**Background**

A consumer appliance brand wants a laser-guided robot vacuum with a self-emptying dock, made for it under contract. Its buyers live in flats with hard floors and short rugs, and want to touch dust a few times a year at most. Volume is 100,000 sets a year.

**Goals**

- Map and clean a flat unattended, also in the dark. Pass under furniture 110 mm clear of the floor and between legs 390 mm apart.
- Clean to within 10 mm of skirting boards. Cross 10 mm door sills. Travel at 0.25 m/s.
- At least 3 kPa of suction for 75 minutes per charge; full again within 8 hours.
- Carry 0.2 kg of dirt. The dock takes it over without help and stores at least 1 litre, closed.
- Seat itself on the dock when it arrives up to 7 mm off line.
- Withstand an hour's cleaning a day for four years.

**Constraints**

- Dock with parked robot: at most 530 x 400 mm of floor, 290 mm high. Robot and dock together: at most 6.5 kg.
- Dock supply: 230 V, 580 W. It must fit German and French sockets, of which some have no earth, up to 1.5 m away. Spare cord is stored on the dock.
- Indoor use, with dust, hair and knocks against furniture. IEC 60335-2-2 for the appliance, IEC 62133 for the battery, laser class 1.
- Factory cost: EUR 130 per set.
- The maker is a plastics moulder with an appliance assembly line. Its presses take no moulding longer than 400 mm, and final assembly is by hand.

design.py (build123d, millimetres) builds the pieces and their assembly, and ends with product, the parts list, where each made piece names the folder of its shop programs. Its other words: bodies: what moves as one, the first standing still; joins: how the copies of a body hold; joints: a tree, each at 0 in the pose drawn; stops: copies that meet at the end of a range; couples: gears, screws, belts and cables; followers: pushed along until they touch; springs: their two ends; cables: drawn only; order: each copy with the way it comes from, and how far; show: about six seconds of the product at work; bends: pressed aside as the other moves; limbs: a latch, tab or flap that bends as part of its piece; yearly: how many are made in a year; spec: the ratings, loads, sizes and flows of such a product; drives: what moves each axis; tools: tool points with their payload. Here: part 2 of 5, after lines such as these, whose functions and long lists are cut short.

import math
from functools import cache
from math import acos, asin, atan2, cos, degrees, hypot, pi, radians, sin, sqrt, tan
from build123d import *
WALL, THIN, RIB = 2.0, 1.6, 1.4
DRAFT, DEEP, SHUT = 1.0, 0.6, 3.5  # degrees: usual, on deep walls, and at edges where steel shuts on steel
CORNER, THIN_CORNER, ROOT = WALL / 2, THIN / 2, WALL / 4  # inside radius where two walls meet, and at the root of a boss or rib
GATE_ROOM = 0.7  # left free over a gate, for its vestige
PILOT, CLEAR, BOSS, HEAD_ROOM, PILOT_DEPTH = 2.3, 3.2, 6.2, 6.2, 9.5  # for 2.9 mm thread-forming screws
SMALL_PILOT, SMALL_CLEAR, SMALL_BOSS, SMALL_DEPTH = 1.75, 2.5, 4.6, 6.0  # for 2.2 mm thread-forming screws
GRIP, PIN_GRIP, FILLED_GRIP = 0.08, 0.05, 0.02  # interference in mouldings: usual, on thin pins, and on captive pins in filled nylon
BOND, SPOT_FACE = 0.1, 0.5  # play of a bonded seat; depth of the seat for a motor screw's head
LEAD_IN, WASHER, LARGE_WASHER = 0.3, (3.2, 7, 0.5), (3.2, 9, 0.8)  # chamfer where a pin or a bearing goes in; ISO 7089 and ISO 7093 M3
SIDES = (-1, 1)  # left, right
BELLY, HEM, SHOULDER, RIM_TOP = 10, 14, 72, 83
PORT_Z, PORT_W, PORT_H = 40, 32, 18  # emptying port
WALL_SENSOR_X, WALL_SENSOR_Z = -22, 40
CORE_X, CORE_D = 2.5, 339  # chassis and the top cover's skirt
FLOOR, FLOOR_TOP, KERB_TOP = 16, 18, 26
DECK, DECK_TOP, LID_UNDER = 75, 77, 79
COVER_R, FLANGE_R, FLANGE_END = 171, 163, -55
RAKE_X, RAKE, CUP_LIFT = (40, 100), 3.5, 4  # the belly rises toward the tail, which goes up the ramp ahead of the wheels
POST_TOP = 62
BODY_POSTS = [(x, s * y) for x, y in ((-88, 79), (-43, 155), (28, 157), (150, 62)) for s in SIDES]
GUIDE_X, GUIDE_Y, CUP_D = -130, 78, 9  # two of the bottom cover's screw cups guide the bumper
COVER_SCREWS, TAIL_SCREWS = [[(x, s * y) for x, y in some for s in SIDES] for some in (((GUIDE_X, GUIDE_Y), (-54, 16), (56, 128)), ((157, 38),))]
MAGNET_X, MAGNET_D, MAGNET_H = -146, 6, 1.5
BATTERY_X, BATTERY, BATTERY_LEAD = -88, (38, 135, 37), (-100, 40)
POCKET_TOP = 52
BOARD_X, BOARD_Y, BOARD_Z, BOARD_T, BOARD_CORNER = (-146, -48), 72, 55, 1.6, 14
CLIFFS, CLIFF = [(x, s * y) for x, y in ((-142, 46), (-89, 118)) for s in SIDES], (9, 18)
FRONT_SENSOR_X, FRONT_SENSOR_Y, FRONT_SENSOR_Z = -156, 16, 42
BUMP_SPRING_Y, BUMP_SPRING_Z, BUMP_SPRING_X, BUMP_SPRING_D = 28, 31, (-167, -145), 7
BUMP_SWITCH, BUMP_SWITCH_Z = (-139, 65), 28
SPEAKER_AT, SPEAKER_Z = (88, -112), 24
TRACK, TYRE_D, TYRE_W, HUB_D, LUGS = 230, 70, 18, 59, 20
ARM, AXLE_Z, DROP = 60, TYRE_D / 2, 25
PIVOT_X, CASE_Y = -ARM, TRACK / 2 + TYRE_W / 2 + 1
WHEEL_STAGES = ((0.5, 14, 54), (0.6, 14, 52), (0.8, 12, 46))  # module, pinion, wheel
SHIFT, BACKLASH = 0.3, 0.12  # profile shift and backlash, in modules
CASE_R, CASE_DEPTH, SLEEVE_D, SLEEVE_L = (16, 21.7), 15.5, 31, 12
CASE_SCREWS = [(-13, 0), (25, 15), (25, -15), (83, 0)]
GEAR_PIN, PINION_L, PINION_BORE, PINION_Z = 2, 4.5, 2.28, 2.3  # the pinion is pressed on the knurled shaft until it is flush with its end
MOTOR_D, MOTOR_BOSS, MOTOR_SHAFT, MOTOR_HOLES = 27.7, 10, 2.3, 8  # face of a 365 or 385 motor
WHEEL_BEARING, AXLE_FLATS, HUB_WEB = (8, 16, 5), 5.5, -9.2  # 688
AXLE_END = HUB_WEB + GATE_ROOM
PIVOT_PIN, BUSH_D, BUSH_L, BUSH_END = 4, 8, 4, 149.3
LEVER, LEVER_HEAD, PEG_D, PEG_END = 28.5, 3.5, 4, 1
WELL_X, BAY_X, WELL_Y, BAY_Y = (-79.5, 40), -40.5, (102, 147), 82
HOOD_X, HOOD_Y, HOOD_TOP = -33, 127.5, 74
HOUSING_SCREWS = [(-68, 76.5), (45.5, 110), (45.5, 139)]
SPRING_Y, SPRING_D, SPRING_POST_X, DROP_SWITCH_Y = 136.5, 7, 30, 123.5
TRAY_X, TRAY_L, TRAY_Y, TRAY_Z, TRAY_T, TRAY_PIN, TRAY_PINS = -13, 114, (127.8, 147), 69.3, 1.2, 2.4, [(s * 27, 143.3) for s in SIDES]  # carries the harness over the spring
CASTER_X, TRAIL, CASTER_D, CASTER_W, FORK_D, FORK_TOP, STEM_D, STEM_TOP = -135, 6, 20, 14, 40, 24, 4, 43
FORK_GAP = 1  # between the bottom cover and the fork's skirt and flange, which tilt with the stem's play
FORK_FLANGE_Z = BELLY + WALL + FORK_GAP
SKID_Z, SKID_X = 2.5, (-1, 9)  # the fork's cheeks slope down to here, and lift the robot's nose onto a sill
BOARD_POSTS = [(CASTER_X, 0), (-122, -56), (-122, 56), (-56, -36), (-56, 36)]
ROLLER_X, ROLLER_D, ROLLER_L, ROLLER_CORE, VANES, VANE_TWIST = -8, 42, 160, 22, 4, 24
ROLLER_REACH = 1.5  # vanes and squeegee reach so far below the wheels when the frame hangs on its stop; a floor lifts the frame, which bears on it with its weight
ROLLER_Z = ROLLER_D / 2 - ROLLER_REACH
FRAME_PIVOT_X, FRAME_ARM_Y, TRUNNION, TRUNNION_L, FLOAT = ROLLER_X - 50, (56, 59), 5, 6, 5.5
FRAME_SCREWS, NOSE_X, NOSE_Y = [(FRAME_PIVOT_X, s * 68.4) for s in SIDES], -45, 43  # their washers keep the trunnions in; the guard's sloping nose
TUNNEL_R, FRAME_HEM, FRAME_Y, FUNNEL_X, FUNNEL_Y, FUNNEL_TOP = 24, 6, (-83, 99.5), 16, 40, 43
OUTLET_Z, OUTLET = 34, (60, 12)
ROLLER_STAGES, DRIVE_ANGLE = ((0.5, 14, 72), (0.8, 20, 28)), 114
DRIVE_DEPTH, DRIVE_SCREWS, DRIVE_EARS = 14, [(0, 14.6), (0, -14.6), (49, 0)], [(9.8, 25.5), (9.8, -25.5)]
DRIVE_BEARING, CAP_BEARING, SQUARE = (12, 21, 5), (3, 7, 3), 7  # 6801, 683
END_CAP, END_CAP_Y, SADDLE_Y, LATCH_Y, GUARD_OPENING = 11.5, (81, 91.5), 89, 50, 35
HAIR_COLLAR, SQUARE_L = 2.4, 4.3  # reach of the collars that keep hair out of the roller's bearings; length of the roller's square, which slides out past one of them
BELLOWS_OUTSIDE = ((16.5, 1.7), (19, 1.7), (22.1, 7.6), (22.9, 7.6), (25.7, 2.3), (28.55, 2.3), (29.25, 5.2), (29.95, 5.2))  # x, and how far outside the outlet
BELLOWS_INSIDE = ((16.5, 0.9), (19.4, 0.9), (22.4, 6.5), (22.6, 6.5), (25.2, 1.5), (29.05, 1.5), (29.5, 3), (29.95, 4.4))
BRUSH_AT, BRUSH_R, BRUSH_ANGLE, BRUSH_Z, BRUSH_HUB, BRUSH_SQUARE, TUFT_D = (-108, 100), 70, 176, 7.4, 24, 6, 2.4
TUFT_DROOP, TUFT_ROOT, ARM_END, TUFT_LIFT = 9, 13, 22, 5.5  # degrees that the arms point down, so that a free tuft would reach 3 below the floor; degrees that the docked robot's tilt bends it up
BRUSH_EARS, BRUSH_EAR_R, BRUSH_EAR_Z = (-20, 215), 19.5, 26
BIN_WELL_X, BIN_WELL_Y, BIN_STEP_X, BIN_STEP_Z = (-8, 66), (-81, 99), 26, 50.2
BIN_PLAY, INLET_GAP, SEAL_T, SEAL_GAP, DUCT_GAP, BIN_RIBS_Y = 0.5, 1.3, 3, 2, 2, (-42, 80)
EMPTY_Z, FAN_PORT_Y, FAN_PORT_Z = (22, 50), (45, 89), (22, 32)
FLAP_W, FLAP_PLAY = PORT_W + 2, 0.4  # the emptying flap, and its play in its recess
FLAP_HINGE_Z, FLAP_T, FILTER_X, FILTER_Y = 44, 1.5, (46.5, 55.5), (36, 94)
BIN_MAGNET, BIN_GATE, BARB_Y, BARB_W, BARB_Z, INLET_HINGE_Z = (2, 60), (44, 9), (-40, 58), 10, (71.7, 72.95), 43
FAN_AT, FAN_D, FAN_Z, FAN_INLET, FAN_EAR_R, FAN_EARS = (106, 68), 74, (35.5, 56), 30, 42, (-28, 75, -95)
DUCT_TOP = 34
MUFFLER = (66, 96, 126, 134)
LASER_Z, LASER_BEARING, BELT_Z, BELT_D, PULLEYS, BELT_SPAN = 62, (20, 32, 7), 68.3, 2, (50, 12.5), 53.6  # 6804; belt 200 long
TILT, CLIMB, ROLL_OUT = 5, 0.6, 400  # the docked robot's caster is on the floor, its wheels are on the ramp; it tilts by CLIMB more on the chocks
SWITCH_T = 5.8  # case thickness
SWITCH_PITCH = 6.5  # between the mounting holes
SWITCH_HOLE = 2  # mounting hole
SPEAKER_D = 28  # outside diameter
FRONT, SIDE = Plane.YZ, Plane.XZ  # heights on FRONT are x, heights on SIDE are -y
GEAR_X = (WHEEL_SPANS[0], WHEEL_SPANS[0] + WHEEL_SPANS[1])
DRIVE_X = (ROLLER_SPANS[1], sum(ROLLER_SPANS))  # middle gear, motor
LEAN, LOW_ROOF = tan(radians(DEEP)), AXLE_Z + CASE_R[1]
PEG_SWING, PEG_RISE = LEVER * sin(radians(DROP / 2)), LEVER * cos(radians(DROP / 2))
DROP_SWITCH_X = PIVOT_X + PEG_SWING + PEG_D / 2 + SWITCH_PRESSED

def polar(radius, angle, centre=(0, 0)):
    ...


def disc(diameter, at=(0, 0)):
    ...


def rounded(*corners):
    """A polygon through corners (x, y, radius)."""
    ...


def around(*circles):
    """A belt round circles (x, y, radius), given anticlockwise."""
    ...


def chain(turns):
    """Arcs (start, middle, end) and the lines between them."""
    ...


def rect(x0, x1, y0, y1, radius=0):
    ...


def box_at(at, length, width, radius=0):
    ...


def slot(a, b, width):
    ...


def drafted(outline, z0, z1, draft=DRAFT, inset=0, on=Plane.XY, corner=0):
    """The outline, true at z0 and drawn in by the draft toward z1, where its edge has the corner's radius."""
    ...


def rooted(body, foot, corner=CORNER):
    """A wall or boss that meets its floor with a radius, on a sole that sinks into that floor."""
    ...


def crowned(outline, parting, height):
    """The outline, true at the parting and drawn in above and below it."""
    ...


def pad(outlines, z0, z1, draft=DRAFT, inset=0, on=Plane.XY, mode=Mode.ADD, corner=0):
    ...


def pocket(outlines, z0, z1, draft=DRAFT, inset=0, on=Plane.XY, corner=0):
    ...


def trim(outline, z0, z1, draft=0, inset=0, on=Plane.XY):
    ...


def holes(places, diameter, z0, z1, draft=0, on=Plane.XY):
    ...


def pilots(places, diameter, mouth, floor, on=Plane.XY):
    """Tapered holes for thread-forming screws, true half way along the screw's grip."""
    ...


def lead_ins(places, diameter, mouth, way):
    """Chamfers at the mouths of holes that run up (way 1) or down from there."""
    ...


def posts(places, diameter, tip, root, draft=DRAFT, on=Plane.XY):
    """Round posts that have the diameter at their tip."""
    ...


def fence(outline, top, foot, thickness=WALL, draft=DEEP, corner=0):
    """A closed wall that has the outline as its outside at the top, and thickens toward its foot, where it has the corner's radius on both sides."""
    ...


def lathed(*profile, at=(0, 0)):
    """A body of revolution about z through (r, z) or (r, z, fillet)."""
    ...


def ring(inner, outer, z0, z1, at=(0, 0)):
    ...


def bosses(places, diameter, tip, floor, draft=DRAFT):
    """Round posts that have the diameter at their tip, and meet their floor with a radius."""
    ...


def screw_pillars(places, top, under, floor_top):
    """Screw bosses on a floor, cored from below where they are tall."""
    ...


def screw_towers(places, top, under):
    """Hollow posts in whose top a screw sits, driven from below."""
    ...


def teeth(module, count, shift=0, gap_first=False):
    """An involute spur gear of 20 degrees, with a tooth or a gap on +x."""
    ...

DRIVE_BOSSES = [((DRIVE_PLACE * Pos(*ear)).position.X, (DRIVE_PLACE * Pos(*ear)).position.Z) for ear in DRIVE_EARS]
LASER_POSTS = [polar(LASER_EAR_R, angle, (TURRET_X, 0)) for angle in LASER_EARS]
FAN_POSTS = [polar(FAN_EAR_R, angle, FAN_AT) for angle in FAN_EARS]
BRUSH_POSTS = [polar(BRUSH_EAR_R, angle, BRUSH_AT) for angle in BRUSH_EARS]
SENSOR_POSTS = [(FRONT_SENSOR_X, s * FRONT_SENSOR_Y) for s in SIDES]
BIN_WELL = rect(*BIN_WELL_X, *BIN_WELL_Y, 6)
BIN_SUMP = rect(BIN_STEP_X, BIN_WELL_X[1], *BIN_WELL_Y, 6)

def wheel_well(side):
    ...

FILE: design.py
# The robot's frame
def battery_notch():
    """A slot down to the pocket's mouth, in which the pack's lead and its plug come out with it."""
    return drafted(box_at((BATTERY_LEAD[0], BATTERY[1] / 2 + 4), 11.5, 16), FLOOR, BATTERY_LEAD[1] + 5, SHUT)


def trunnion_blocks():
    far = FRAME_ARM_Y[1]
    return [drafted(rect(FRAME_PIVOT_X - 5, FRAME_PIVOT_X + 5, s * (far + 0.2), s * (far + 13), 1.5), FLOOR_TOP, FLOOR + PILOT_DEPTH + 1, SHUT) for s in SIDES]


def make_chassis():
    with BuildPart() as chassis:
        rim, outer_lean, inner_lean = CORE_D / 2, (KERB_TOP - FLOOR) * LEAN, (KERB_TOP - FLOOR_TOP) * tan(radians(DRAFT))
        add(lathed((0, FLOOR), (rim - outer_lean, FLOOR, CORNER + WALL), (rim, KERB_TOP), (rim - WALL, KERB_TOP), (rim - WALL - inner_lean, FLOOR_TOP, CORNER), (0, FLOOR_TOP), at=(CORE_X, 0)))
        holes([BIN_GATE], 2 * BOSS, FLOOR_TOP, FLOOR_TOP - GATE_ROOM, 60)  # a dimple under the bin's gate
        # wheel wells up to the pivots, with their saddles
        add([fence(wheel_well(s), AXLE_Z, FLOOR_TOP, THIN + 0.2, corner=THIN_CORNER) for s in SIDES])
        pad([rect(WELL_X[0] + 1, BAY_X - 0.5, s * (CASE_Y - 2.4), s * (CASE_Y - 0.4)) for s in SIDES], AXLE_Z, FLOOR_TOP, -DEEP)
        fillet(chassis.edges(Select.NEW), ROOT)
        pad([rect(PIVOT_X - 6, PIVOT_X + 6, s * (WELL_Y[1] - 1.7), s * (BUSH_END + 1.2)) for s in SIDES], AXLE_Z, FLOOR_TOP, -DEEP)
        for s in SIDES:
            holes([(PIVOT_X, AXLE_Z)], SLEEVE_D + 0.5, -s * (CASE_Y - 3), -s * CASE_Y, on=SIDE)
            holes([(PIVOT_X, AXLE_Z)], BUSH_D, -s * (WELL_Y[1] - 3), -s * BUSH_END, on=SIDE)
        pocket([rounded(*[(x, s * y, 0) for x, y in ((BAY_X - 0.3, WELL_Y[0] + 2.4), (WELL_X[1] - 2.4, WELL_Y[0] + 2.4), (WELL_X[1] - 2.4, WELL_Y[1] - 2.2), (PIVOT_X - 6, WELL_Y[1] - 2.2), (PIVOT_X - 6, CASE_Y - 0.1), (BAY_X - 0.3, CASE_Y - 0.1))]) for s in SIDES], FLOOR, FLOOR_TOP + CORNER, 0)
        screw_pillars([(x, s * y) for x, y in HOUSING_SCREWS for s in SIDES], AXLE_Z, FLOOR, FLOOR_TOP)
        # roller bay, with bearings for the frame's trunnions
        near, far = FRAME_ARM_Y
        add(trunnion_blocks())
        pilots(FRAME_SCREWS, PILOT, FLOOR, FLOOR + PILOT_DEPTH - 0.3)
        pocket([rect(BAY_X + 0.6, BIN_STEP_X - 3, -WELL_Y[0] + 0.5, WELL_Y[0] - 1, 2)] + [rect(FRAME_PIVOT_X - 5.5, BAY_X + 2, s * (near - 1), s * (far + 0.2)) for s in SIDES], FLOOR, FLOOR_TOP + CORNER, 0)
        for s in SIDES:
            pocket(slot((FRAME_PIVOT_X, ROLLER_Z), (FRAME_PIVOT_X, BELLY), TRUNNION + 0.4), -s * far, -s * (far + TRUNNION_L + 0.3), 0, on=SIDE)
        # battery pocket and caster well, open below
        pocket_outline = box_at((BATTERY_X, 0), BATTERY[0] + 1.8, BATTERY[1] + 1.6, 2)
        add(rooted(drafted(pocket_outline, FLOOR_TOP, POCKET_TOP, DEEP, -WALL, corner=THIN_CORNER + WALL), FLOOR_TOP))
        add(rooted(drafted(disc(FORK_D + 9, (CASTER_X, 0)), FORK_TOP + 9, FLOOR_TOP, -DRAFT), FLOOR_TOP))
        bosses([(CASTER_X, 0)], STEM_D + 3.6, BOARD_Z, FORK_TOP + 9, DEEP)
        pad(box_at((BATTERY_X - BATTERY[0] / 2 - 4, 0), 5, 19), FORK_TOP + 9, FLOOR_TOP, -DEEP)  # web between the two
        pocket(pocket_outline, FLOOR, POCKET_TOP - WALL, DEEP, corner=THIN_CORNER)
        add(battery_notch(), mode=Mode.SUBTRACT)
        pocket(disc(FORK_D + 5.5, (CASTER_X, 0)), FLOOR, FORK_TOP + 7, corner=CORNER)
        holes([(CASTER_X, 0)], STEM_D + 0.4, FORK_TOP + 7, STEM_TOP, DEEP)
        pilots([(CASTER_X, 0)], SMALL_PILOT, BOARD_Z, BOARD_Z - SMALL_DEPTH)
        # bumper: spring abutments and switch stands
        for s in SIDES:
            pad(rect(BUMP_SPRING_X[1], BUMP_SPRING_X[1] + WALL, s * BUMP_SPRING_Y - 5, s * BUMP_SPRING_Y + 5), BUMP_SPRING_Z + 5, FLOOR_TOP, -DEEP)
            pad([rect(BUMP_SPRING_X[1] - 11, BUMP_SPRING_X[1] + 1, s * BUMP_SPRING_Y + k * 4, s * BUMP_SPRING_Y + k * 5.2) for k in SIDES], BUMP_SPRING_Z + 3, FLOOR_TOP, -DEEP)
            pad(box_at((BUMP_SWITCH[0], s * BUMP_SWITCH[1]), 3, 12), BUMP_SWITCH_Z, FLOOR_TOP, -DEEP)
        posts([(BUMP_SWITCH[0], s * BUMP_SWITCH[1] + k * SWITCH_PITCH / 2) for s in SIDES for k in SIDES], SWITCH_HOLE - BOND, BUMP_SWITCH_Z + SWITCH_T, BUMP_SWITCH_Z, 0)
        # kerbs for the bin well, the fan duct, the muffler, the wall sensor and the speaker
        kerbs = [box_at((x, y), 10, RIB) for x in (BIN_STEP_X + 14,) for y in (BIN_WELL_Y[0] - 0.4, BIN_WELL_Y[1] + 0.4)]
        kerbs += [box_at((BIN_STEP_X - 0.4, y), RIB, 20) for y in (-55, 65)] + [box_at((BIN_WELL_X[1] + 1, -55), RIB, 20)]
        kerbs += [box_at((FAN_AT[0] - 18, y), 12, RIB) for y in (FAN_PORT_Y[0] - 5, FAN_PORT_Y[1] + 6)] + [box_at((FAN_AT[0] + 27, FAN_AT[1]), RIB, 5)]
        pad(kerbs, FLOOR_TOP + 3, FLOOR_TOP, 0)
        out = THIN + ROOT
        seat = ((-3, FLOOR, 0), (2.4, FLOOR, 0), (2.4, FLOOR_TOP, 0), (1.4, FLOOR_TOP, ROOT), (1.2, SPEAKER_Z + 1, 0), (0.1, SPEAKER_Z + 1, 0), (0.1, SPEAKER_Z - 1.1, 0), (-1.8, SPEAKER_Z - 1.1, 0), (-2, FLOOR_TOP, ROOT), (-3, FLOOR_TOP, 0))
        add([fence(rect(MUFFLER[0] - out, MUFFLER[1] + out, MUFFLER[2] - out, MUFFLER[3] + out, RIB + CORNER), DUCT_TOP, FLOOR_TOP, RIB, corner=ROOT),
             fence(box_at((WALL_SENSOR_X, 157), 12 + 2 * RIB, 8 + 2 * RIB), FLOOR_TOP + 3, FLOOR_TOP, RIB, 0),
             lathed(*[(SPEAKER_D / 2 + r, z, radius) for r, z, radius in seat], at=SPEAKER_AT)])
        pocket(box_at((SPEAKER_AT[0], SPEAKER_AT[1] - SPEAKER_D / 2), 4, 8), FLOOR_TOP, SPEAKER_Z + 1, -DRAFT)  # way for the speaker's lead
        pad(box_at((150, 0), RIB, 14), PORT_Z - PORT_H / 2 - 4.2, FLOOR_TOP, -DEEP)  # rest for the emptying duct
        # screw bosses
        screw_towers(BODY_POSTS, POST_TOP, FLOOR)
        screw_pillars(LASER_POSTS, LASER_Z, FLOOR, FLOOR_TOP)
        screw_pillars(FAN_POSTS, FAN_Z[0] + WALL, FLOOR, FLOOR_TOP)
        screw_pillars(BRUSH_POSTS, BRUSH_EAR_Z, FLOOR, FLOOR_TOP)
        screw_pillars(BOARD_POSTS[1:], BOARD_Z, FLOOR, FLOOR_TOP)
        bosses(COVER_SCREWS, BOSS, FLOOR + PILOT_DEPTH, FLOOR_TOP)
        pilots(COVER_SCREWS, PILOT, FLOOR, FLOOR + PILOT_DEPTH - 1.3)
        posts(TAIL_SCREWS, CUP_D + 3.6, FLOOR + CUP_LIFT + WALL, FLOOR_TOP)
        posts(TAIL_SCREWS, BOSS, FLOOR + CUP_LIFT + PILOT_DEPTH, FLOOR + CUP_LIFT + WALL)
        holes(TAIL_SCREWS, CUP_D + 0.6, FLOOR + CUP_LIFT, FLOOR, -DRAFT)
        pilots(TAIL_SCREWS, PILOT, FLOOR + CUP_LIFT, FLOOR + CUP_LIFT + PILOT_DEPTH - 1.3)
        bosses(SENSOR_POSTS, SMALL_BOSS, FRONT_SENSOR_Z, FLOOR_TOP, DEEP)
        pilots(SENSOR_POSTS, SMALL_PILOT, FRONT_SENSOR_Z, FRONT_SENSOR_Z - 12)
        holes(SENSOR_POSTS, 2.2, FRONT_SENSOR_Z - 12 - THIN, FLOOR, -DRAFT)
        pocket([box_at(at, CLIFF[0] + 0.4, CLIFF[1] + 0.4) for at in CLIFFS] + [disc(14.4, BRUSH_AT)], FLOOR, FLOOR_TOP, 0)
    return chassis.part


def over_belly(height=0):
    """All that lies more than this height over the belly."""
    (start, end), low = RAKE_X, BELLY + height
    return drafted(rounded((-200, low, 0), (start, low, 0), (end, low + RAKE, 0), (200, low + RAKE, 0), (200, 50, 0), (-200, 50, 0)), -200, 200, 0, on=SIDE)


def make_bottom_cover():
    top, rim, tail = BELLY + WALL, HEM - 0.1, BELLY + RAKE + WALL
    with BuildPart() as cover:
        add(lathed((0, BELLY), (FLANGE_R, BELLY), (COVER_R, rim - 0.6), (COVER_R, rim), (COVER_R - 0.1, tail), (0, tail)))
        add(over_belly(WALL) & lathed((0, top), (FLANGE_R - 0.4, top), (COVER_R - 3.6, rim), (COVER_R + 1, rim), (COVER_R + 1, tail + 1), (0, tail + 1)), mode=Mode.SUBTRACT)
        for places, seat in ((COVER_SCREWS, FLOOR), (TAIL_SCREWS, FLOOR + CUP_LIFT)):  # screw cups, pointed so that they find the bumper's slots
            posts(places, CUP_D, seat - 0.7, top, DEEP)
            pad([disc(CUP_D, at) for at in places], seat - 0.7, seat, 45)
            holes(places, HEAD_ROOM, seat - WALL, BELLY, -DRAFT)
            holes(places, CLEAR, seat - WALL, seat)
        # props under the roller frame's trunnions and arms, and ribs under the battery and the floor
        near, far = FRAME_ARM_Y
        pad([box_at((FRAME_PIVOT_X, s * (far + 2.5)), TRUNNION - 0.6, 3) for s in SIDES], ROLLER_Z - TRUNNION / 2 - 0.1, top, -DEEP)
        pad([box_at((BAY_X - 2, s * (near + far) / 2), WALL, 3) for s in SIDES], ROLLER_Z - 4, top, -DEEP)
        pad([box_at((BATTERY_X, y), BATTERY[0] - 6, RIB) for y in (-50, 0, 50)], top + 0.8, top, 0)
        pad([box_at((x, 0), RIB, 2 * y) for x, y in ((30, 98), (75, 115), (120, 90))], FLOOR, top, -DEEP)
        add(over_belly(), mode=Mode.INTERSECT)
        openings = [rect(BAY_X + 0.6, BIN_STEP_X - 5, -WELL_Y[0] + 0.5, WELL_Y[0] - 1.5, 2), rect(NOSE_X - 2, BAY_X + 4, -NOSE_Y - 1, NOSE_Y + 1, 2), disc(FORK_D + 2 * FORK_GAP, (CASTER_X, 0)), disc(BRUSH_HUB + 2, BRUSH_AT)]
        openings += [rounded(*[(x, s * y, 2) for x, y in ((-43, WELL_Y[0] + 2.6), (37, WELL_Y[0] + 2.6), (37, WELL_Y[1] - 1.5), (-54, WELL_Y[1] - 1.5), (-54, CASE_Y - 1), (-43, CASE_Y - 1))]) for s in SIDES]
        pocket(openings + [box_at(at, CLIFF[0] + 0.4, CLIFF[1] + 0.4) for at in CLIFFS], BELLY, top, 0)
    return cover.part


def make_main_board():
    front, rear = BOARD_X
    with BuildPart() as board:
        pad(rounded(*[(x, s * y, 0) for s in SIDES for x, y in ((front, BOARD_Y - BOARD_CORNER), (front + BOARD_CORNER, BOARD_Y), (rear, BOARD_Y))[::-s]]), 0, BOARD_T, 0)
        holes(BOARD_POSTS, CLEAR, 0, BOARD_T)
    return board.part


# Wheel modules
GEAR_CASE = around((0, 0, CASE_R[0]), (ARM, 0, CASE_R[1]), (*CASE_SCREWS[-1], 3.5), (ARM, 0, CASE_R[1]))
GEAR_AXES = [(x, 0) for x in GEAR_X]


def motor_face(at):
    """Pilot and screw holes for a 365 or 385 motor."""
    holes([at], MOTOR_BOSS + 0.1, 0, WALL)
    holes([(at[0], s * MOTOR_HOLES) for s in SIDES], 2.8, 0, WALL)
    holes([(at[0], s * MOTOR_HOLES) for s in SIDES], 5.4, WALL - SPOT_FACE, WALL + THIN_CORNER)


def make_gear_case():
    bore, outside, width = WHEEL_BEARING
    with BuildPart() as case:
        pad(GEAR_CASE, CASE_DEPTH, 0, DEEP)
        pocket(GEAR_CASE, CASE_DEPTH, WALL, DEEP, THIN, corner=THIN_CORNER)
        pad(disc(SLEEVE_D - 0.2), -SLEEVE_L, 0, -DEEP)  # journal round the motor
        pocket(disc(SLEEVE_D - 0.2), -SLEEVE_L, 0, DEEP, 1.15, corner=THIN_CORNER)
        add([rooted(drafted(disc(outside + 4, (ARM, 0)), foot, end, 0), foot, THIN_CORNER) for foot, end in ((0, -3), (WALL, width - 1))])  # the bearing's boss
        posts(GEAR_AXES[:1], 5, 2.6, WALL, 0)
        posts(GEAR_AXES[1:], 5, 6.1, WALL)
        posts(CASE_SCREWS, SMALL_BOSS - 0.2, CASE_DEPTH, WALL)
        holes([(ARM, 0)], outside + BOND, -1, width - 1)
        holes([(ARM, 0)], outside - 2.5, -3, -1)
        holes(GEAR_AXES, GEAR_PIN - FILLED_GRIP, 0.7, 6.1)
        lead_ins([(ARM, 0)], outside + BOND, width - 1, -1)
        pilots(CASE_SCREWS, SMALL_PILOT, CASE_DEPTH, WALL)
        motor_face((0, 0))
    return case.part


def make_right_gear_cover():
    top, peg = CASE_DEPTH + WALL, (-PEG_SWING, -PEG_RISE)
    with BuildPart() as cover:
        pad([GEAR_CASE, around((0, 0, 6), (*peg, LEVER_HEAD))], CASE_DEPTH, top, 0)
        posts([peg], PEG_D, PEG_END, CASE_DEPTH, 0.55)  # for the spring and the drop switch
        posts([(0, 0)], BUSH_D, top + 2.5, top, 0)
        posts([(0, 0)], BUSH_D, 11, CASE_DEPTH)
        posts(GEAR_AXES[:1], 5, 10.5, CASE_DEPTH)
        pad([box_at((10, s * 14.3), 8, 1) for s in SIDES], CASE_DEPTH, CASE_DEPTH - 1.5, 0)  # locate in the case
        holes([(0, 0)], PIVOT_PIN - 2 * FILLED_GRIP, 12.2, top + 2.5)
        holes(GEAR_AXES, GEAR_PIN, 10.5, top - 0.7)
        for at, diameter, mouth in ((GEAR_AXES[0], GEAR_PIN, 10.5), (GEAR_AXES[1], GEAR_PIN, CASE_DEPTH), ((ARM, 0), 7.3, CASE_DEPTH)):
            lead_ins([at], diameter, mouth, 1)
        holes([(ARM, 0)], 7.3, CASE_DEPTH, top)
        holes(CASE_SCREWS, SMALL_CLEAR, CASE_DEPTH, top)
    return cover.part


def make_left_gear_cover():
    return mirror(make_right_gear_cover(), about=Plane.XZ)


def make_pinion():
    module, count, _ = WHEEL_STAGES[0]
    with BuildPart() as pinion:
        pad(teeth(module, count, SHIFT), 0, PINION_L, 0)
        holes([(0, 0)], PINION_BORE, 0, PINION_L)
    return pinion.part


def cluster(wheel, wheel_z, pinion, pinion_z, root_d):
    """A wheel and a pinion in one, running on a steel pin; the wheel is dished on its free face."""
    with BuildPart() as gear:
        pad(wheel, *wheel_z, 0)
        pad(pinion, *pinion_z, 0)
        add(ring(9, root_d - 3, wheel_z[0], wheel_z[0] + (1 if wheel_z[1] > wheel_z[0] else -1)), mode=Mode.SUBTRACT)
        holes([(0, 0)], GEAR_PIN + 0.1, wheel_z[0], pinion_z[1])
    return gear.part


def make_first_gear():
    (m1, _, wheel), (m2, pinion, _) = WHEEL_STAGES[:2]
    return cluster(teeth(m1, wheel, -SHIFT, True), (2.8, 5.8), teeth(m2, pinion, SHIFT), (5.8, 10.3), m1 * (wheel - 3))


def make_second_gear():
    (m1, _, wheel), (m2, pinion, _) = WHEEL_STAGES[1:]
    return cluster(teeth(m1, wheel, -SHIFT, True), (6.3, 9.8), teeth(m2, pinion, SHIFT), (9.8, 15.3), m1 * (wheel - 3))


def flatted(play=0):
    """The axle's end with its two flats."""
    def wire(inset):
        radius, half = WHEEL_BEARING[0] / 2 - 0.2 + play - inset, AXLE_FLATS / 2 + play - inset
        reach = sqrt(radius**2 - half**2)
        return chain([[Vector(s * reach, -s * half), Vector(s * radius, 0), Vector(s * reach, s * half)] for s in SIDES])
    return wire


def make_axle_gear():
    (module, _, count), (bore, _, width) = WHEEL_STAGES[2], WHEEL_BEARING
    with BuildPart() as gear:
        pad(teeth(module, count, -SHIFT, True), 10.3, 14.7, 0)
        add(ring(10, module * (count - 3) - 4, 12.8, 14.7), mode=Mode.SUBTRACT)
        posts([(0, 0)], 7, CASE_DEPTH + WALL - 0.2, 14.7, 0)
        posts([(0, 0)], bore + 2, width - 1, 10.3)
        pad(disc(bore + GRIP), 0, width - 1, 0)
        pad(disc(bore + GRIP), 0, -1, 8)  # a cone that leads it into the bearing
        pad(flatted(), -1, AXLE_END)
        holes([(0, 0)], 4, 1.5, CASE_DEPTH + WALL, -DRAFT)
        pilots([(0, 0)], PILOT, AXLE_END, 0)
    return gear.part


@cache
def make_wheel_hub():
    inner, outer, web = -1, -1 - TYRE_W, HUB_WEB
    with BuildPart() as hub:
        rim = HUB_D / 2
        add(lathed((0, web - WALL), (rim - WALL, web - WALL, CORNER), (rim - WALL + 0.2, outer), (rim - 0.2, outer), (rim, web - 1), (rim - 0.2, inner), (rim - WALL + 0.2, inner), (rim - WALL, web, CORNER), (5.5, web, CORNER), (5.25, inner), (0, inner)))
        with PolarLocations(0, 6, 30):
            pad(rect(5, rim - 1.5, -0.6, 0.6), inner - 3, web, -DEEP)  # spokes
            pad(rect(rim - 0.5, rim + 1.2, -1.5, 1.5), web - 2.5, web + 0.5, 0)  # keys for the tyre
        pocket(flatted(0.03), inner, web)
        holes([(0, 0)], CLEAR, web, web - WALL)
    return hub.part


def make_tyre():
    inner, outer, middle, radius = -1, -1 - TYRE_W, HUB_WEB - 1, TYRE_D / 2
    with BuildPart() as tyre:
        add(lathed((HUB_D / 2 - 0.2, outer), (radius - 0.1, outer, 1.5), (radius, middle), (radius - 0.1, inner, 1.5), (HUB_D / 2 - 0.2, inner), (HUB_D / 2, middle)))
        add(make_wheel_hub(), mode=Mode.SUBTRACT)
        for face, way, phase in ((inner, -1, 0), (outer, 1, 180 / LUGS)):
            with PolarLocations(0, LUGS, phase):
                pocket(rect(radius - 2, radius + 1, -2.2, 2.2), face, face + way * (TYRE_W / 2 - 1.2))
    return tyre.part


def hook_flanks():
    """Between the leaning flanks of the spring's hook."""
    return drafted(box_at((SPRING_POST_X, SPRING_Y), 20, 2.4), AXLE_Z + PEG_RISE + 6, LOW_ROOF, -SHUT)


def make_right_wheel_housing():
    hood = rect(HOOD_X, WELL_X[1], WELL_Y[0], HOOD_Y, 4)
    roof, stop = LOW_ROOF + WALL, PIVOT_X + PEG_SWING + LEVER_HEAD
    with BuildPart() as housing:
        pad(wheel_well(1), AXLE_Z, roof, DEEP)
        pad(hood, AXLE_Z, HOOD_TOP, DEEP, corner=CORNER + WALL)
        add(rooted(drafted(hood, roof, roof + WALL, DEEP, (roof - AXLE_Z) * LEAN), roof) & drafted(wheel_well(1), AXLE_Z, HOOD_TOP, DEEP, WALL))
        pad([slot(at, (at[0] - 3, at[1]) if at[0] > 0 else (at[0], at[1] + 3), 7) for at in HOUSING_SCREWS], AXLE_Z, AXLE_Z + WALL, 0)
        pocket(wheel_well(1), AXLE_Z, LOW_ROOF, DEEP, THIN + 0.2, corner=CORNER)
        pocket(hood, AXLE_Z, HOOD_TOP - WALL, DEEP, THIN + 0.2, corner=CORNER)
        # upper halves of the pivot's saddles
        pad(rect(WELL_X[0] + 1, BAY_X - 0.5, CASE_Y - 2.4, CASE_Y - 0.4), AXLE_Z, LOW_ROOF, -0.55)
        fillet(housing.edges(Select.NEW), ROOT)
        pad(rect(PIVOT_X - 6, PIVOT_X + 6, WELL_Y[1] - 1.5, BUSH_END + 1.2), AXLE_Z, AXLE_Z + 5.6, DEEP)
        holes([(PIVOT_X, AXLE_Z)], SLEEVE_D + 0.5, -CASE_Y + 3, -CASE_Y, on=SIDE)
        holes([(PIVOT_X, AXLE_Z)], BUSH_D, -WELL_Y[1] + 3, -BUSH_END, on=SIDE)
        # on the roof: the lever's stop, the spring's hook, the switch's pins and posts for the harness tray
        pad(rect(stop, stop + 3, CASE_Y + CASE_DEPTH + 0.3, WELL_Y[1] - 2.5), AXLE_Z + PEG_RISE + 2, roof, -DEEP)
        add(drafted(box_at((SPRING_POST_X + 1.5, SPRING_Y), 3, 10), AXLE_Z + PEG_RISE + 6, roof, -DEEP) & hook_flanks())
        pad(box_at((SPRING_POST_X + 1.5, SPRING_Y), 3, 10), AXLE_Z + PEG_RISE - 1.2, roof, -DEEP)
        add(drafted(rect(SPRING_POST_X + 2.5, SPRING_POST_X + 5, SPRING_Y - 5, SPRING_Y + 5), AXLE_Z + PEG_RISE + 6, AXLE_Z + PEG_RISE + 4, 0) & hook_flanks())
        posts([(DROP_SWITCH_X, DROP_SWITCH_Y + s * SWITCH_PITCH / 2) for s in SIDES], SWITCH_HOLE - BOND, roof + SWITCH_T, roof, 0)
        posts([(TRAY_X + x, y) for x, y in TRAY_PINS], TRAY_PIN + 1.4, TRAY_Z, roof, DEEP)
        posts([(TRAY_X + x, y) for x, y in TRAY_PINS], TRAY_PIN + PIN_GRIP, TRAY_Z + TRAY_T, TRAY_Z, 0)
        pocket([rounded(*[(x, y, 0) for x, y in ((PIVOT_X - 12, CASE_Y), (PIVOT_X, CASE_Y), (PIVOT_X, CASE_Y + 14), (stop, CASE_Y + 14), (stop, WELL_Y[1] - 2.4), (PIVOT_X - 12, WELL_Y[1] - 2.4))]),
                rect(SPRING_POST_X + 3.1, SPRING_POST_X + 6, SPRING_Y - 2.2, SPRING_Y + 2.2), box_at((PIVOT_X, BAY_Y + 7), 12, 7, 2)], LOW_ROOF - CORNER, roof, 0)
        holes(HOUSING_SCREWS, CLEAR, AXLE_Z, AXLE_Z + WALL)
    return housing.part


def make_left_wheel_housing():
    return mirror(make_right_wheel_housing(), about=Plane.XZ)


def tray_windows():
    """Under the tray's fingers."""
    return [drafted(rect(x - 2.2, x + 2.2, TRAY_Y[0] + 4, TRAY_Y[1] - TRAY_T), TRAY_Z, DECK - 1.5, DRAFT) for x in (-16, 16)]


def make_harness_tray():  # a floor over the spring, an outer wall, and two fingers that the wires are tucked under; the wheel's hood is its inner wall
    (inner, outer), floor, top = TRAY_Y, TRAY_Z + TRAY_T, DECK - 0.1  # the top cover keeps it on its pins
    with BuildPart() as tray:
        pad(rect(-TRAY_L / 2, TRAY_L / 2, inner, outer, 1), TRAY_Z, floor)
        pad(rect(1 - TRAY_L / 2, TRAY_L / 2 - 1, outer - TRAY_T - 0.1, outer - 0.02), floor, top)
        add(tray_windows(), mode=Mode.SUBTRACT)
        pad([rect(x - 1.8, x + 1.8, inner + 4.5, outer - 0.5) for x in (-16, 16)], DECK - 1.5, top)
        holes(TRAY_PINS, TRAY_PIN, TRAY_Z, floor)
    return tray.part


def make_wheel_spring():
    return ring(SPRING_D - 1.6, SPRING_D, 0, SPRING_POST_X - PIVOT_X + PEG_SWING - PEG_D / 2 - 0.2)


def make_bumper_spring():
    return ring(BUMP_SPRING_D - 0.9, BUMP_SPRING_D, 0, BUMP_SPRING_X[1] - BUMP_SPRING_X[0] - 0.1)


# Caster
def make_caster_fork():
    radius, hem, cheek = FORK_D / 2, BELLY + 0.4, CASTER_W / 2 + 0.4
    skid = rounded((-17, hem, 0), (SKID_X[0], SKID_Z, 6), (SKID_X[1], SKID_Z, 4), (17, hem, 0), (17, FORK_TOP, 0), (-17, FORK_TOP, 0))
    with BuildPart() as fork:
        add(lathed((0, FORK_TOP), (radius - 0.2, FORK_TOP, 2), (radius, FORK_FLANGE_Z + WALL), (radius + 2, FORK_FLANGE_Z + WALL), (radius + 2, FORK_FLANGE_Z), (radius, FORK_FLANGE_Z), (radius - 0.2, hem), (radius - THIN, hem), (radius - THIN - 0.3, FORK_TOP - WALL, 1), (0, FORK_TOP - WALL)))
        add([drafted(rect(-18, 18, s * cheek, s * (cheek + WALL)), SKID_Z, FORK_TOP - 1, -0.55) & drafted(skid, -radius, radius, 0, on=SIDE) for s in SIDES])
        posts([(0, 0)], STEM_D + 4, FORK_TOP + 6, FORK_TOP)
        holes([(0, 0)], STEM_D - GRIP, FORK_TOP + 6, STEM_TOP - 20)
        holes([(TRAIL, CASTER_D / 2)], GEAR_PIN - PIN_GRIP, -radius, radius, on=SIDE)
    return fork.part


def make_caster_wheel():
    radius, half = CASTER_D / 2, CASTER_W / 2
    with BuildPart() as wheel:
        rim = [(1.1, half), (2.8, half), (3, 1), (radius - 3, 1), (radius - 2.8, half - 0.4), (radius - 1, half - 0.4), (radius - 0.1, 3, 8)]
        add(lathed(*rim, (radius, 0), *[(point[0], -point[1], *point[2:]) for point in rim[::-1]]))
    return wheel.part


# Roller and its floating frame
DRIVE_CASE = around((0, 0, 14.5), (DRIVE_X[0], 0, 21), (DRIVE_X[1], 0, 11.5), (DRIVE_X[0], 0, 21))

def tunnel(inset):
    """The frame's hood, outside (inset 0) or inside."""
    radius, flare = TUNNEL_R - inset, 0.2
    with BuildPart() as hood:
        with BuildSketch(SIDE):
            with BuildLine():
                arch = ThreePointArc((ROLLER_X - radius, ROLLER_Z), (ROLLER_X, ROLLER_Z + radius), (ROLLER_X + radius, ROLLER_Z))
                Polyline(arch @ 1, (ROLLER_X + radius + flare, FRAME_HEM), (ROLLER_X - radius - flare, FRAME_HEM), arch @ 0)
            make_face()
        extrude(amount=110, both=True)
        pad(rect(ROLLER_X, FUNNEL_X + 0.4, -FUNNEL_Y, FUNNEL_Y), FRAME_HEM, FUNNEL_TOP - inset, DEEP, inset + (0.3 if inset else 0))
        trim(rect(-60, 40, FRAME_Y[0] - (0 if inset else 5), FRAME_Y[1] + 0.3), FRAME_HEM, 60, 0.55, inset)
        trim(rect(-60, 40, FRAME_Y[0], 110), 0, 60)
    return hood.part


def end_cap_section(at):
    """A square on its corner: the V saddles of frame and guard turn it into place and keep it from spinning."""
    return rounded(*[(at[0] + x, at[1] + y, 2.5) for x, y in (polar(END_CAP / sqrt(2), angle) for angle in range(0, 360, 90))])


def make_roller_frame():
    near, far = FRAME_ARM_Y
    with BuildPart() as frame:
        add(tunnel(0))
        for s in SIDES:
            add(drafted(slot((FRAME_PIVOT_X, ROLLER_Z), (ROLLER_X - 20, ROLLER_Z), 8), -s * (near - 1), -s * (far + 1), 0, on=SIDE) & crowned(rect(-80, 0, s * near, s * far), ROLLER_Z, 5))
            pad(disc(TRUNNION, (FRAME_PIVOT_X, ROLLER_Z)), -s * (far - 1), -s * (far + TRUNNION_L), 0, on=SIDE)
        (front_x, front_z), (rear_x, rear_z) = DRIVE_BOSSES
        pad(rect(front_x - 3, front_x + 6, FRAME_Y[0] - 1, FRAME_Y[0] + 8), front_z - 3, front_z + 3)
        pad(rect(rear_x - 3.3, rear_x + 3.3, FRAME_Y[0] - 1, FRAME_Y[0] + 8), rear_z - 14, rear_z + 3)
        trim(rect(-80, 40, FRAME_Y[0], 110), 0, 60)
        pad(box_at((0, OUTLET_Z), *OUTLET, 4), FUNNEL_X - 1, FUNNEL_X + 3, 0, -1.3, on=FRONT)  # spigot for the bellows
        pad([box_at((ROLLER_X + k * (TUNNEL_R - 0.1), s * LATCH_Y), 2, 10) for s in SIDES for k in SIDES], 13, 15, 0)  # ledges for the guard's latches
        room = tunnel(WALL - 0.2)
        add(room.fillet(THIN_CORNER, [edge for edge in room.edges() if abs(edge.center().Y) > ROLLER_L / 2 and edge.center().Z > FRAME_HEM + 1]), mode=Mode.SUBTRACT)
        saddle = rounded(*[(SADDLE_Y + s * (THIN / 2 + rise * LEAN), ROLLER_Z + rise, 0) for s, rise in ((-1, 0.2), (1, 0.2), (1, TUNNEL_R), (-1, TUNNEL_R))])
        add(drafted(saddle, -100, 100, 0, on=FRONT) & tunnel(0.8))
        fillet(frame.edges(Select.NEW).filter_by(lambda edge: edge.length > TUNNEL_R), ROOT)
        pocket(end_cap_section((ROLLER_X, ROLLER_Z)), -SADDLE_Y - 2, -SADDLE_Y + 2, 0, -0.05, SIDE)
        holes([(ROLLER_X, ROLLER_Z)], DRIVE_BEARING[1] + 4.2, -FRAME_Y[0], -FRAME_Y[0] - 3, on=SIDE)
        holes(DRIVE_BOSSES, PILOT, -FRAME_Y[0], -FRAME_Y[0] - 8.2, on=SIDE)
        pocket(box_at((0, OUTLET_Z), *OUTLET, 4), FUNNEL_X - 3, FUNNEL_X + 3, 0, on=FRONT)
    return frame.part


def latch_flanks(side):
    """Between the leaning flanks of a pair of latches."""
    return drafted(box_at((ROLLER_X, side * LATCH_Y), 80, 8.6), FRAME_HEM - WALL, ROLLER_Z, SHUT)


def make_roller_guard():
    under, reach = FRAME_HEM - WALL, TUNNEL_R + 1.1
    with BuildPart() as guard:
        pad(rounded((ROLLER_X - 29, FRAME_HEM, 0), (ROLLER_X - 29, FRAME_HEM - 0.8, 0), (ROLLER_X - 25, under, 0), (ROLLER_X + 24.5, under, 0), (ROLLER_X + 27.5, under + 1.1, 0), (ROLLER_X + 27.5, FRAME_HEM, 0)), -FRAME_Y[1], -FRAME_Y[0], 0, on=SIDE)
        pad(rounded((NOSE_X, BELLY + 0.5, 0), (ROLLER_X - 29, FRAME_HEM - 0.8, 0), (ROLLER_X - 26, FRAME_HEM, 0), (NOSE_X, BELLY + 0.5 + WALL, 0)), -NOSE_Y, NOSE_Y, 0, on=SIDE)  # starts inside the belly, and slides up on a sill
        pad([box_at((ROLLER_X, SADDLE_Y), 22, THIN), box_at((ROLLER_X, END_CAP_Y[1] + 1.2), 8, THIN)], ROLLER_Z - 0.1, FRAME_HEM, -DEEP)
        pocket(end_cap_section((ROLLER_X, ROLLER_Z)), -SADDLE_Y - 2, -SADDLE_Y + 2, 0, -0.05, SIDE)
        pad([box_at((ROLLER_X + k * 19.5, y), 3, RIB) for k in SIDES for y in (FRAME_Y[0] + 2.7, FRAME_Y[1] - 2.4)], FRAME_HEM + 2.5, FRAME_HEM, -DRAFT)  # locate between the frame's end walls
        for k in SIDES:  # latches, each over a window; their ramps let go when the guard is pulled
            hook = rounded(*[(ROLLER_X + k * (reach + x), z, 0) for x, z in ((0, under + 1), (1.4, under + 1), (1.1, 17.6), (0.4, 17.6), (-0.7, 15.7), (-0.7, 15.55), (-0.1, 14.95))])
            for s in SIDES:
                add(drafted(hook, -100, 100, 0, on=SIDE) & latch_flanks(s))
                pocket(box_at((ROLLER_X + k * (reach - 0.7), s * LATCH_Y), 1.4, 9), under, FRAME_HEM, 0)
        pocket(box_at((ROLLER_X, 0), GUARD_OPENING, ROLLER_L + 1, 2), under, FRAME_HEM, 0)
    return guard.part


def make_squeegee():  # hangs behind the roller, so that what it sweeps goes up and not out under the guard
    with BuildPart() as lip:
        pad(rect(2 - ROLLER_L / 2, ROLLER_L / 2 - 2, -ROLLER_REACH, FRAME_HEM, 0.5), 0, 1, 0)
    return lip.part


def make_drive_case():
    bore, outside, width = DRIVE_BEARING
    with BuildPart() as case:
        pad([DRIVE_CASE] + [disc(SMALL_BOSS + 0.4, at) for at in DRIVE_SCREWS[:2]], 0, DRIVE_DEPTH)
        pad([slot(ear, (ear[0] + 2, ear[1] * 0.7), 7) for ear in DRIVE_EARS], 0, WALL, 0)
        pocket(DRIVE_CASE, DRIVE_DEPTH, WALL, DRAFT, THIN, corner=THIN_CORNER)
        posts(DRIVE_SCREWS, SMALL_BOSS - 0.2, DRIVE_DEPTH, WALL)
        pad(disc(outside + 4), -WALL - HAIR_COLLAR, width - 1, 0)
        holes([(0, 0)], ROLLER_CORE + 1, -WALL - HAIR_COLLAR, -WALL, DRAFT)  # collar round the roller's end
        posts([(DRIVE_X[0], 0)], 5, 4.1, WALL, 0)
        holes([(0, 0)], outside + BOND, -WALL, width - WALL)
        lead_ins([(0, 0)], outside + BOND, -WALL, 1)
        holes([(0, 0)], outside - 3, 0, width)
        holes([(DRIVE_X[0], 0)], GEAR_PIN - FILLED_GRIP, 0.7, 4.1)
        pilots(DRIVE_SCREWS, SMALL_PILOT, DRIVE_DEPTH, WALL)
        holes(DRIVE_EARS, CLEAR, 0, WALL)
        motor_face((DRIVE_X[1], 0))
    return case.part


def make_drive_cover():
    top = DRIVE_DEPTH + WALL
    with BuildPart() as cover:
        pad([DRIVE_CASE] + [disc(SMALL_BOSS + 0.4, at) for at in DRIVE_SCREWS[:2]], DRIVE_DEPTH, top, 0)
        posts([(DRIVE_X[0], 0)], 5, 12.7, DRIVE_DEPTH, 0)
        pad(box_at((-7, 0), THIN, 6), 9.2, DRIVE_DEPTH, -DEEP)  # keeps the socket gear in
        holes([(DRIVE_X[0], 0)], GEAR_PIN, 12.7, top - 1.1)
        lead_ins([(DRIVE_X[0], 0)], GEAR_PIN, 12.7, 1)
        holes(DRIVE_SCREWS, SMALL_CLEAR, DRIVE_DEPTH, top)
    return cover.part


def make_middle_gear():
    (m1, _, wheel), (m2, pinion, _) = ROLLER_STAGES
    with BuildPart() as gear:
        add(cluster(teeth(m1, wheel, -SHIFT, True), (12.5, 9.5), teeth(m2, pinion), (9.5, 4.3), m1 * (wheel - 3)))
        add(lathed((2.6, 4.3), (5.2, 4.3), (5, 9), (2.8, 9)), mode=Mode.SUBTRACT)
    return gear.part


def make_socket_gear():
    (module, _, count), (bore, _, width) = ROLLER_STAGES[1], DRIVE_BEARING
    floor = ROLLER_L / 2 + SQUARE_L + FRAME_Y[0] + 0.2  # just behind the roller's square
    with BuildPart() as gear:
        pad(teeth(module, count, 0, True), 4.4, 8.8, 0)
        pad(disc(bore + 2), width - WALL, 4.4, 0)
        pad(disc(bore + GRIP), LEAD_IN - WALL, width - WALL, 0)
        pad(disc(bore + GRIP), LEAD_IN - WALL, -WALL, 45)
        pocket(box_at((0, 0), SQUARE + 0.2, SQUARE + 0.2, 1), -WALL, floor, 0)
        holes([(0, 0)], 10, floor + 2.2, 8.8)
    return gear.part


@cache
def make_roller_core():
    half, radius, taper = ROLLER_L / 2, ROLLER_CORE / 2, ROLLER_L * tan(radians(0.55))
    pin = (CAP_BEARING[0] - PIN_GRIP) / 2
    with BuildPart() as core:
        add(lathed((radius, half - 1.5), (radius - taper, -half), (pin, -half), (pin, -half + 8), (0, -half + 8), (0, -half + 9.5), (3.2, -half + 9.5), (3.4, -half + WALL), (radius - taper - WALL, -half + WALL), (radius - WALL, half - 1.5)))
    return core.part


def make_roller_plug():
    half, radius = ROLLER_L / 2, ROLLER_CORE / 2
    with BuildPart() as plug:
        add(lathed((0, half), (radius, half), (radius, half - 1.5), (radius - WALL - 0.03, half - 1.5), (radius - WALL - 0.1, half - 8), (radius - WALL - 1.5, half - 8), (radius - WALL - 1.7, half - WALL), (0, half - WALL)))
        pad(box_at((0, 0), SQUARE, SQUARE, 1), half, half + SQUARE_L - 0.5, 0.55)
        pad(box_at((0, 0), SQUARE - 0.13, SQUARE - 0.13, 1), half + SQUARE_L - 0.5, half + SQUARE_L, 45)
        holes([(0, 0)], 3.6, half - WALL, half + SQUARE_L - 2, DRAFT)
    return plug.part


def make_roller_vanes():
    half, hub, tip = ROLLER_L / 2 - 2, ROLLER_CORE / 2 + 1.4, ROLLER_D / 2 - 0.05
    star = chain([turn for k in range(VANES) for angle in [(k + 0.5) * 360 / VANES - VANE_TWIST / 2] for turn in (
        [Vector(*polar(tip, angle - 1.8))] * 3, [Vector(*polar(tip, angle + 1.8))] * 3,
        [Vector(*polar(hub, angle + part)) for part in (5, 180 / VANES, 360 / VANES - 5)])])
    with BuildPart() as vanes:
        add(Solid.make_loft([star.moved(Pos(0, 0, z) * Rot(0, 0, twist)) for z, twist in ((-half, VANE_TWIST), (0, 0), (half, VANE_TWIST))], ruled=True))
        add(make_roller_core(), mode=Mode.SUBTRACT)
        holes([(0, 0)], ROLLER_CORE - 3.6, -half, half)
    return vanes.part


def make_end_cap():
    length, (bore, outside, width) = END_CAP_Y[1] - END_CAP_Y[0], CAP_BEARING
    outside -= GRIP
    with BuildPart() as cap:
        pad(end_cap_section((0, 0)), 0, length, 0.55)
        lip = ROLLER_CORE / 2 - 1  # the core is slimmer at this end
        add(lathed((4, -0.6), (lip, -0.6), (lip + 0.05, -HAIR_COLLAR), (lip + RIB, -HAIR_COLLAR), (lip + RIB + 0.05, 0.6), (4, 0.6)))  # collar round the roller's end
        holes([(0, 0)], outside, 0, width)
        lead_ins([(0, 0)], outside, 0, 1)
        holes([(0, 0)], outside - 1.4, width, width + 1.5)  # room for the inner ring
        pocket(end_cap_section((0, 0)), length, width + 3.5, DEEP, THIN)
    return cap.part


def round_outlet(sections):
    return Solid.make_loft([box_at((0, OUTLET_Z), *OUTLET, 4)(-out).moved(FRONT.location * Pos(0, 0, x)) for x, out in sections], ruled=True)


def make_bellows():  # a collar on the frame's spigot, one fold with 14 of wall for the 11 that the lifted frame needs, a neck in the well's wall, and a lip that lies on the bin
    with BuildPart() as bellows:
        add(round_outlet(BELLOWS_OUTSIDE))
        add(round_outlet(BELLOWS_INSIDE), mode=Mode.SUBTRACT)
    return bellows.part


# Side brush
def tuft_height(radius):
    """Of the axis of an arm and its free tuft."""
    return BRUSH_Z - (radius - BRUSH_HUB / 2) * tan(radians(TUFT_DROOP))


def along_arm(diameter, start, end):
    """A round body on that axis, with upright ends."""
    return Solid.extrude(Face(disc(diameter, (0, tuft_height(start)))(0)).moved(FRONT.location * Pos(0, 0, start)), (end - start, 0, tuft_height(end) - tuft_height(start)))


@cache
def make_tuft():  # straight when free; drawn as the floor bends the foremost one up under the docked robot
    leaves, floor = ARM_END + 2, lambda radius: (radius - BRUSH_AT[0] + CASTER_X + TRAIL) * tan(radians(TILT))
    with BuildPart() as tuft:
        add(along_arm(TUFT_D, TUFT_ROOT, leaves))
        for x, z, half_width, half_height in ((leaves, tuft_height(leaves), TUFT_D / 2, TUFT_D / 2), (48, floor(48) + 1.9, 1.8, 1.3), (BRUSH_R, floor(BRUSH_R) + 1.4, 3, 1.3)):
            with BuildSketch(FRONT.offset(x)):
                with Locations((0, z)):
                    Ellipse(half_width, half_height)
        loft()
    return tuft.part


def make_brush_hub():
    under, socket = BRUSH_Z - 2.2, BRUSH_Z + 1.8
    with BuildPart() as hub:
        add(lathed((0, under), (BRUSH_HUB / 2 - 1.5, under), (BRUSH_HUB / 2, BRUSH_Z), (BRUSH_HUB / 2 - 0.5, socket - 0.6), (5.6, socket - 0.6), (5.4, FLOOR - 1.5), (0, FLOOR - 1.5)))
        with PolarLocations(0, 3):
            add(along_arm(4.2, 10, ARM_END))
            add(along_arm(TUFT_D, TUFT_ROOT, ARM_END + 1), mode=Mode.SUBTRACT)
        pocket(box_at((0, 0), BRUSH_SQUARE + 0.1, BRUSH_SQUARE + 0.1), socket, FLOOR, -0.55)
        holes([(0, 0)], 4.8, under, socket - WALL)
        holes([(0, 0)], SMALL_CLEAR, under, socket)
    return hub.part


# Bin and air ways
BIN_TOP = rect(BIN_WELL_X[0] + WALL + BIN_PLAY, BIN_WELL_X[1] - WALL - SEAL_GAP, BIN_WELL_Y[0] + WALL + BIN_PLAY, BIN_WELL_Y[1] - WALL - BIN_PLAY, 4)
BIN_FOOT_X, BIN_FOOT_Y = (BIN_STEP_X + WALL + INLET_GAP, BIN_WELL_X[1] - WALL - SEAL_GAP), (BIN_WELL_Y[0] + WALL + BIN_PLAY, BIN_WELL_Y[1] - WALL - BIN_PLAY)
BIN_FOOT = rect(*BIN_FOOT_X, *BIN_FOOT_Y, 4)
BIN_BACK = Plane((BIN_WELL_X[1] - WALL - SEAL_GAP - DECK * LEAN, 0, 0), x_dir=(0, 1, 0), z_dir=(1, 0, -LEAN))  # the bin's rear face
FLAP_SEAT = BIN_BACK.offset(-FLAP_T)  # the emptying flap lies flush with that face, and slides past the seal with it
BIN_FRONT = Plane((BIN_STEP_X + WALL + INLET_GAP + THIN + DECK * LEAN, 0, 0), x_dir=(0, 1, 0), z_dir=(1, 0, LEAN))  # the inside of its inlet's wall
BIN_WALLS = ((BIN_WELL_X[0] + WALL + BIN_PLAY + THIN, -1), (BIN_WELL_X[1] - WALL - SEAL_GAP - THIN, 1))  # inside of the long walls at the rim, and the way out
EMPTY_PORT = rect(-PORT_W / 2 - 2, PORT_W / 2 + 2, *EMPTY_Z, 3)
FLAP = rect(-FLAP_W / 2, FLAP_W / 2, EMPTY_Z[0] + 0.8, EMPTY_Z[1], 3)
FLAP_PORT = rect(-PORT_W / 2 + 1, PORT_W / 2 - 1, EMPTY_Z[0] + 2.5, FLAP_HINGE_Z - 3, 3)
FAN_PORT = rect(*FAN_PORT_Y, *FAN_PORT_Z, 3)
DUCT_TAIL = box_at((0, PORT_Z), PORT_W + 0.4, PORT_H - 2, 7.5)


def make_bin_well():
    with BuildPart() as well:
        pad(BIN_WELL, DECK, BIN_STEP_Z, DEEP)
        pad(BIN_SUMP, DECK, FLOOR_TOP, DEEP)
        add(rooted(drafted(BIN_SUMP, BIN_STEP_Z, BIN_STEP_Z - WALL, DEEP, (DECK - BIN_STEP_Z) * LEAN), BIN_STEP_Z) & drafted(BIN_WELL, DECK, FLOOR_TOP, DEEP, WALL))
        pad(rect(BIN_WELL_X[1] - 3, BIN_WELL_X[1], -30, FAN_PORT_Y[1] + 5), FLOOR_TOP, EMPTY_Z[1] + 5, 0)  # flat seat for the ducts
        pad([box_at((s * (PORT_W / 2 + 6.3), sum(EMPTY_Z) / 2), RIB, 16) for s in SIDES], BIN_WELL_X[1], BIN_WELL_X[1] + THIN, on=FRONT)  # locate the emptying duct
        pocket(BIN_WELL, DECK, BIN_STEP_Z + WALL, DEEP, WALL, corner=CORNER)
        pocket(BIN_SUMP, DECK, FLOOR_TOP, DEEP, WALL)
        # two ribs with a lead-in, on either side of the seal's middle, hold the bin against it
        wall, step = lambda z: BIN_STEP_X + WALL + (DECK - z) * LEAN, BIN_STEP_Z + WALL
        rib = rounded(*[(wall(z) + out, z, 0) for out, z in ((-1, FLOOR_TOP), (INLET_GAP, FLOOR_TOP), (INLET_GAP, step - 6), (0, step), (-1, step))])
        add([drafted(rib, -100, 100, 0, on=SIDE) & drafted(box_at((BIN_STEP_X, y), 20, RIB), step, FLOOR_TOP, -DEEP) for y in BIN_RIBS_Y])
        pocket(box_at((0, OUTLET_Z), *OUTLET, 4), BIN_STEP_X - 1, BIN_STEP_X + 4, 0, -2.3, on=FRONT)
        pocket([EMPTY_PORT, FAN_PORT], BIN_WELL_X[1] - 4, BIN_WELL_X[1], 0, on=FRONT)
    return well.part


def barb_windows():
    return [drafted(rect(y - BARB_W / 2 - 0.5, y + BARB_W / 2 + 0.5, BARB_Z[0] - 0.1, BARB_Z[1] + 0.05), x - way, x + way * 60, 0, on=FRONT) for x, way in BIN_WALLS for y in BARB_Y]


def flap_recess():
    """The emptying flap's recess in the bin's rear wall, and the port in its floor."""
    return drafted(FLAP, 0, 60, -2 * DRAFT, -FLAP_PLAY, FLAP_SEAT) + drafted(FLAP_PORT, FILTER_X[1], BIN_WELL_X[1], 0, on=FRONT)


def make_bin():
    step, bottom = BIN_STEP_Z + WALL + 0.4, FLOOR_TOP + THIN
    (front, back), half = BIN_FOOT_X, FLAP_W / 2 + FLAP_PLAY
    stepped = rounded(*[corner for s, y in zip(SIDES, BIN_FOOT_Y) for corner in ((back - FLAP_T, s * half, 1), (back, s * (half + 2 * FLAP_T), 3), (back, y, 4), (front, y, 4))[::s]])  # the rear wall steps in behind the recess
    with BuildPart() as dust_bin:
        pad(BIN_TOP, DECK, step, DEEP, corner=THIN)
        pad(BIN_FOOT, DECK, FLOOR_TOP + 1.2, DEEP)
        pad(BIN_FOOT, FLOOR_TOP + 1.2, FLOOR_TOP, 45, (DECK - FLOOR_TOP - 1.2) * LEAN)  # leads it in past the seals
        add(rooted(drafted(BIN_FOOT, step, step - WALL, DEEP, (DECK - step) * LEAN), step, THIN_CORNER) & drafted(BIN_TOP, DECK, FLOOR_TOP, DEEP, THIN))
        pocket(BIN_TOP, DECK, step + THIN, DEEP, THIN, corner=THIN_CORNER)
        pocket(BIN_FOOT, DECK, EMPTY_Z[1] + FLAP_PLAY + THIN, DEEP, THIN, corner=THIN_CORNER)
        pocket(stepped, DECK, bottom, DEEP, THIN, corner=THIN_CORNER)
        # rails for the filter
        (x0, x1), (y0, y1) = FILTER_X, FILTER_Y
        rails = [rect(x0 - 1.7, x1 + 5, y0 - 1.7, y0 - 0.6)] + [rect(x, x + 1.1, *span) for x in (x0 - 1.7, x1 + 0.6) for span in ((y0 - 1, y0 + 3), (y1 - 3, y1 + 1.1))]
        pad(rails, DECK - 4.05, bottom, -0.55)
        fillet(dust_bin.edges(Select.NEW).filter_by(lambda edge: edge.length > 40), ROOT)
        pocket(box_at((0, OUTLET_Z), *OUTLET, 4), BIN_STEP_X, BIN_STEP_X + 8, 0, -1, on=FRONT)
        pocket(FAN_PORT, x1 + 3.3, BIN_WELL_X[1], 0, on=FRONT)
        add([flap_recess(), *barb_windows()], mode=Mode.SUBTRACT)
    return dust_bin.part


def make_bin_lid():
    wells = [box_at((x, 9), 14, 44, 5) for x in (15, 35)]
    with BuildPart() as lid:
        pad(BIN_TOP, DECK, DECK_TOP, 0)
        add(drafted(BIN_TOP, DECK, DECK - 4, DEEP, THIN + 0.1) - drafted(BIN_TOP, DECK, DECK - 4, -DEEP, THIN + RIB))
        for x, way in BIN_WALLS:  # barbs; the rear wall is eased off its pair to take the lid off
            barb = rounded(*[(x + way * out, z, 0) for out, z in ((-0.3, BARB_Z[1]), (0.4, BARB_Z[1]), (0.4, BARB_Z[1] - 0.15), (-0.3, BARB_Z[0]))])
            for y in BARB_Y:
                pad(barb, -y - BARB_W / 2, -y + BARB_W / 2, 0, on=SIDE)
        add([rooted(drafted(well, DECK, DECK - 9, 3, -THIN, corner=THIN_CORNER + THIN), DECK, THIN_CORNER) for well in wells])  # finger wells, with a grip between them
        posts([BIN_MAGNET], MAGNET_D + 3, DECK - 1, DECK, 0)
        (x0, x1), (y0, y1) = FILTER_X, FILTER_Y
        pad([rect(x0 + 3.5, x1 - 3.5, y0 - 1, y1 - 0.2), rect(x0 + 3.5, x1 + 4, y0 - 1.7, y0)], DECK, DECK - 4, DEEP)  # close the clean side over the filter and its rail
        pocket(wells, DECK_TOP, DECK - 9 + THIN, 3, -0.1, corner=THIN_CORNER)
        holes([BIN_MAGNET], MAGNET_D, DECK_TOP, DECK_TOP - MAGNET_H)
    return lid.part


def make_flap():  # the fan's 3.5 kPa bows it by 1.3 into its port, which draws its edges in by a tenth of their overlap
    with BuildPart() as flap:
        pad(FLAP, 0, FLAP_T, 0)
    return flap.part


def make_inlet_flap():  # opens at 40 Pa, and keeps the dirt in when the fan stands
    with BuildPart() as flap:
        pad(rect(-OUTLET[0] / 2 - 3, OUTLET[0] / 2 + 3, OUTLET_Z - OUTLET[1] / 2 - 3, INLET_HINGE_Z + 5, 3), 0, 0.5, 0)
    return flap.part


def make_bin_seal():  # soft foam, squeezed by a third
    with BuildPart() as seal:
        pad(rect(-PORT_W / 2 - 8, FAN_PORT_Y[1] + 4, FLOOR_TOP + 0.5, EMPTY_Z[1] + 5, 2), 0, SEAL_T, 0)
        pocket([rect(-PORT_W / 2 - 2, PORT_W / 2 + 2, EMPTY_Z[0], EMPTY_Z[1] + 1, 3), FAN_PORT], 0, SEAL_T, 0)
    return seal.part
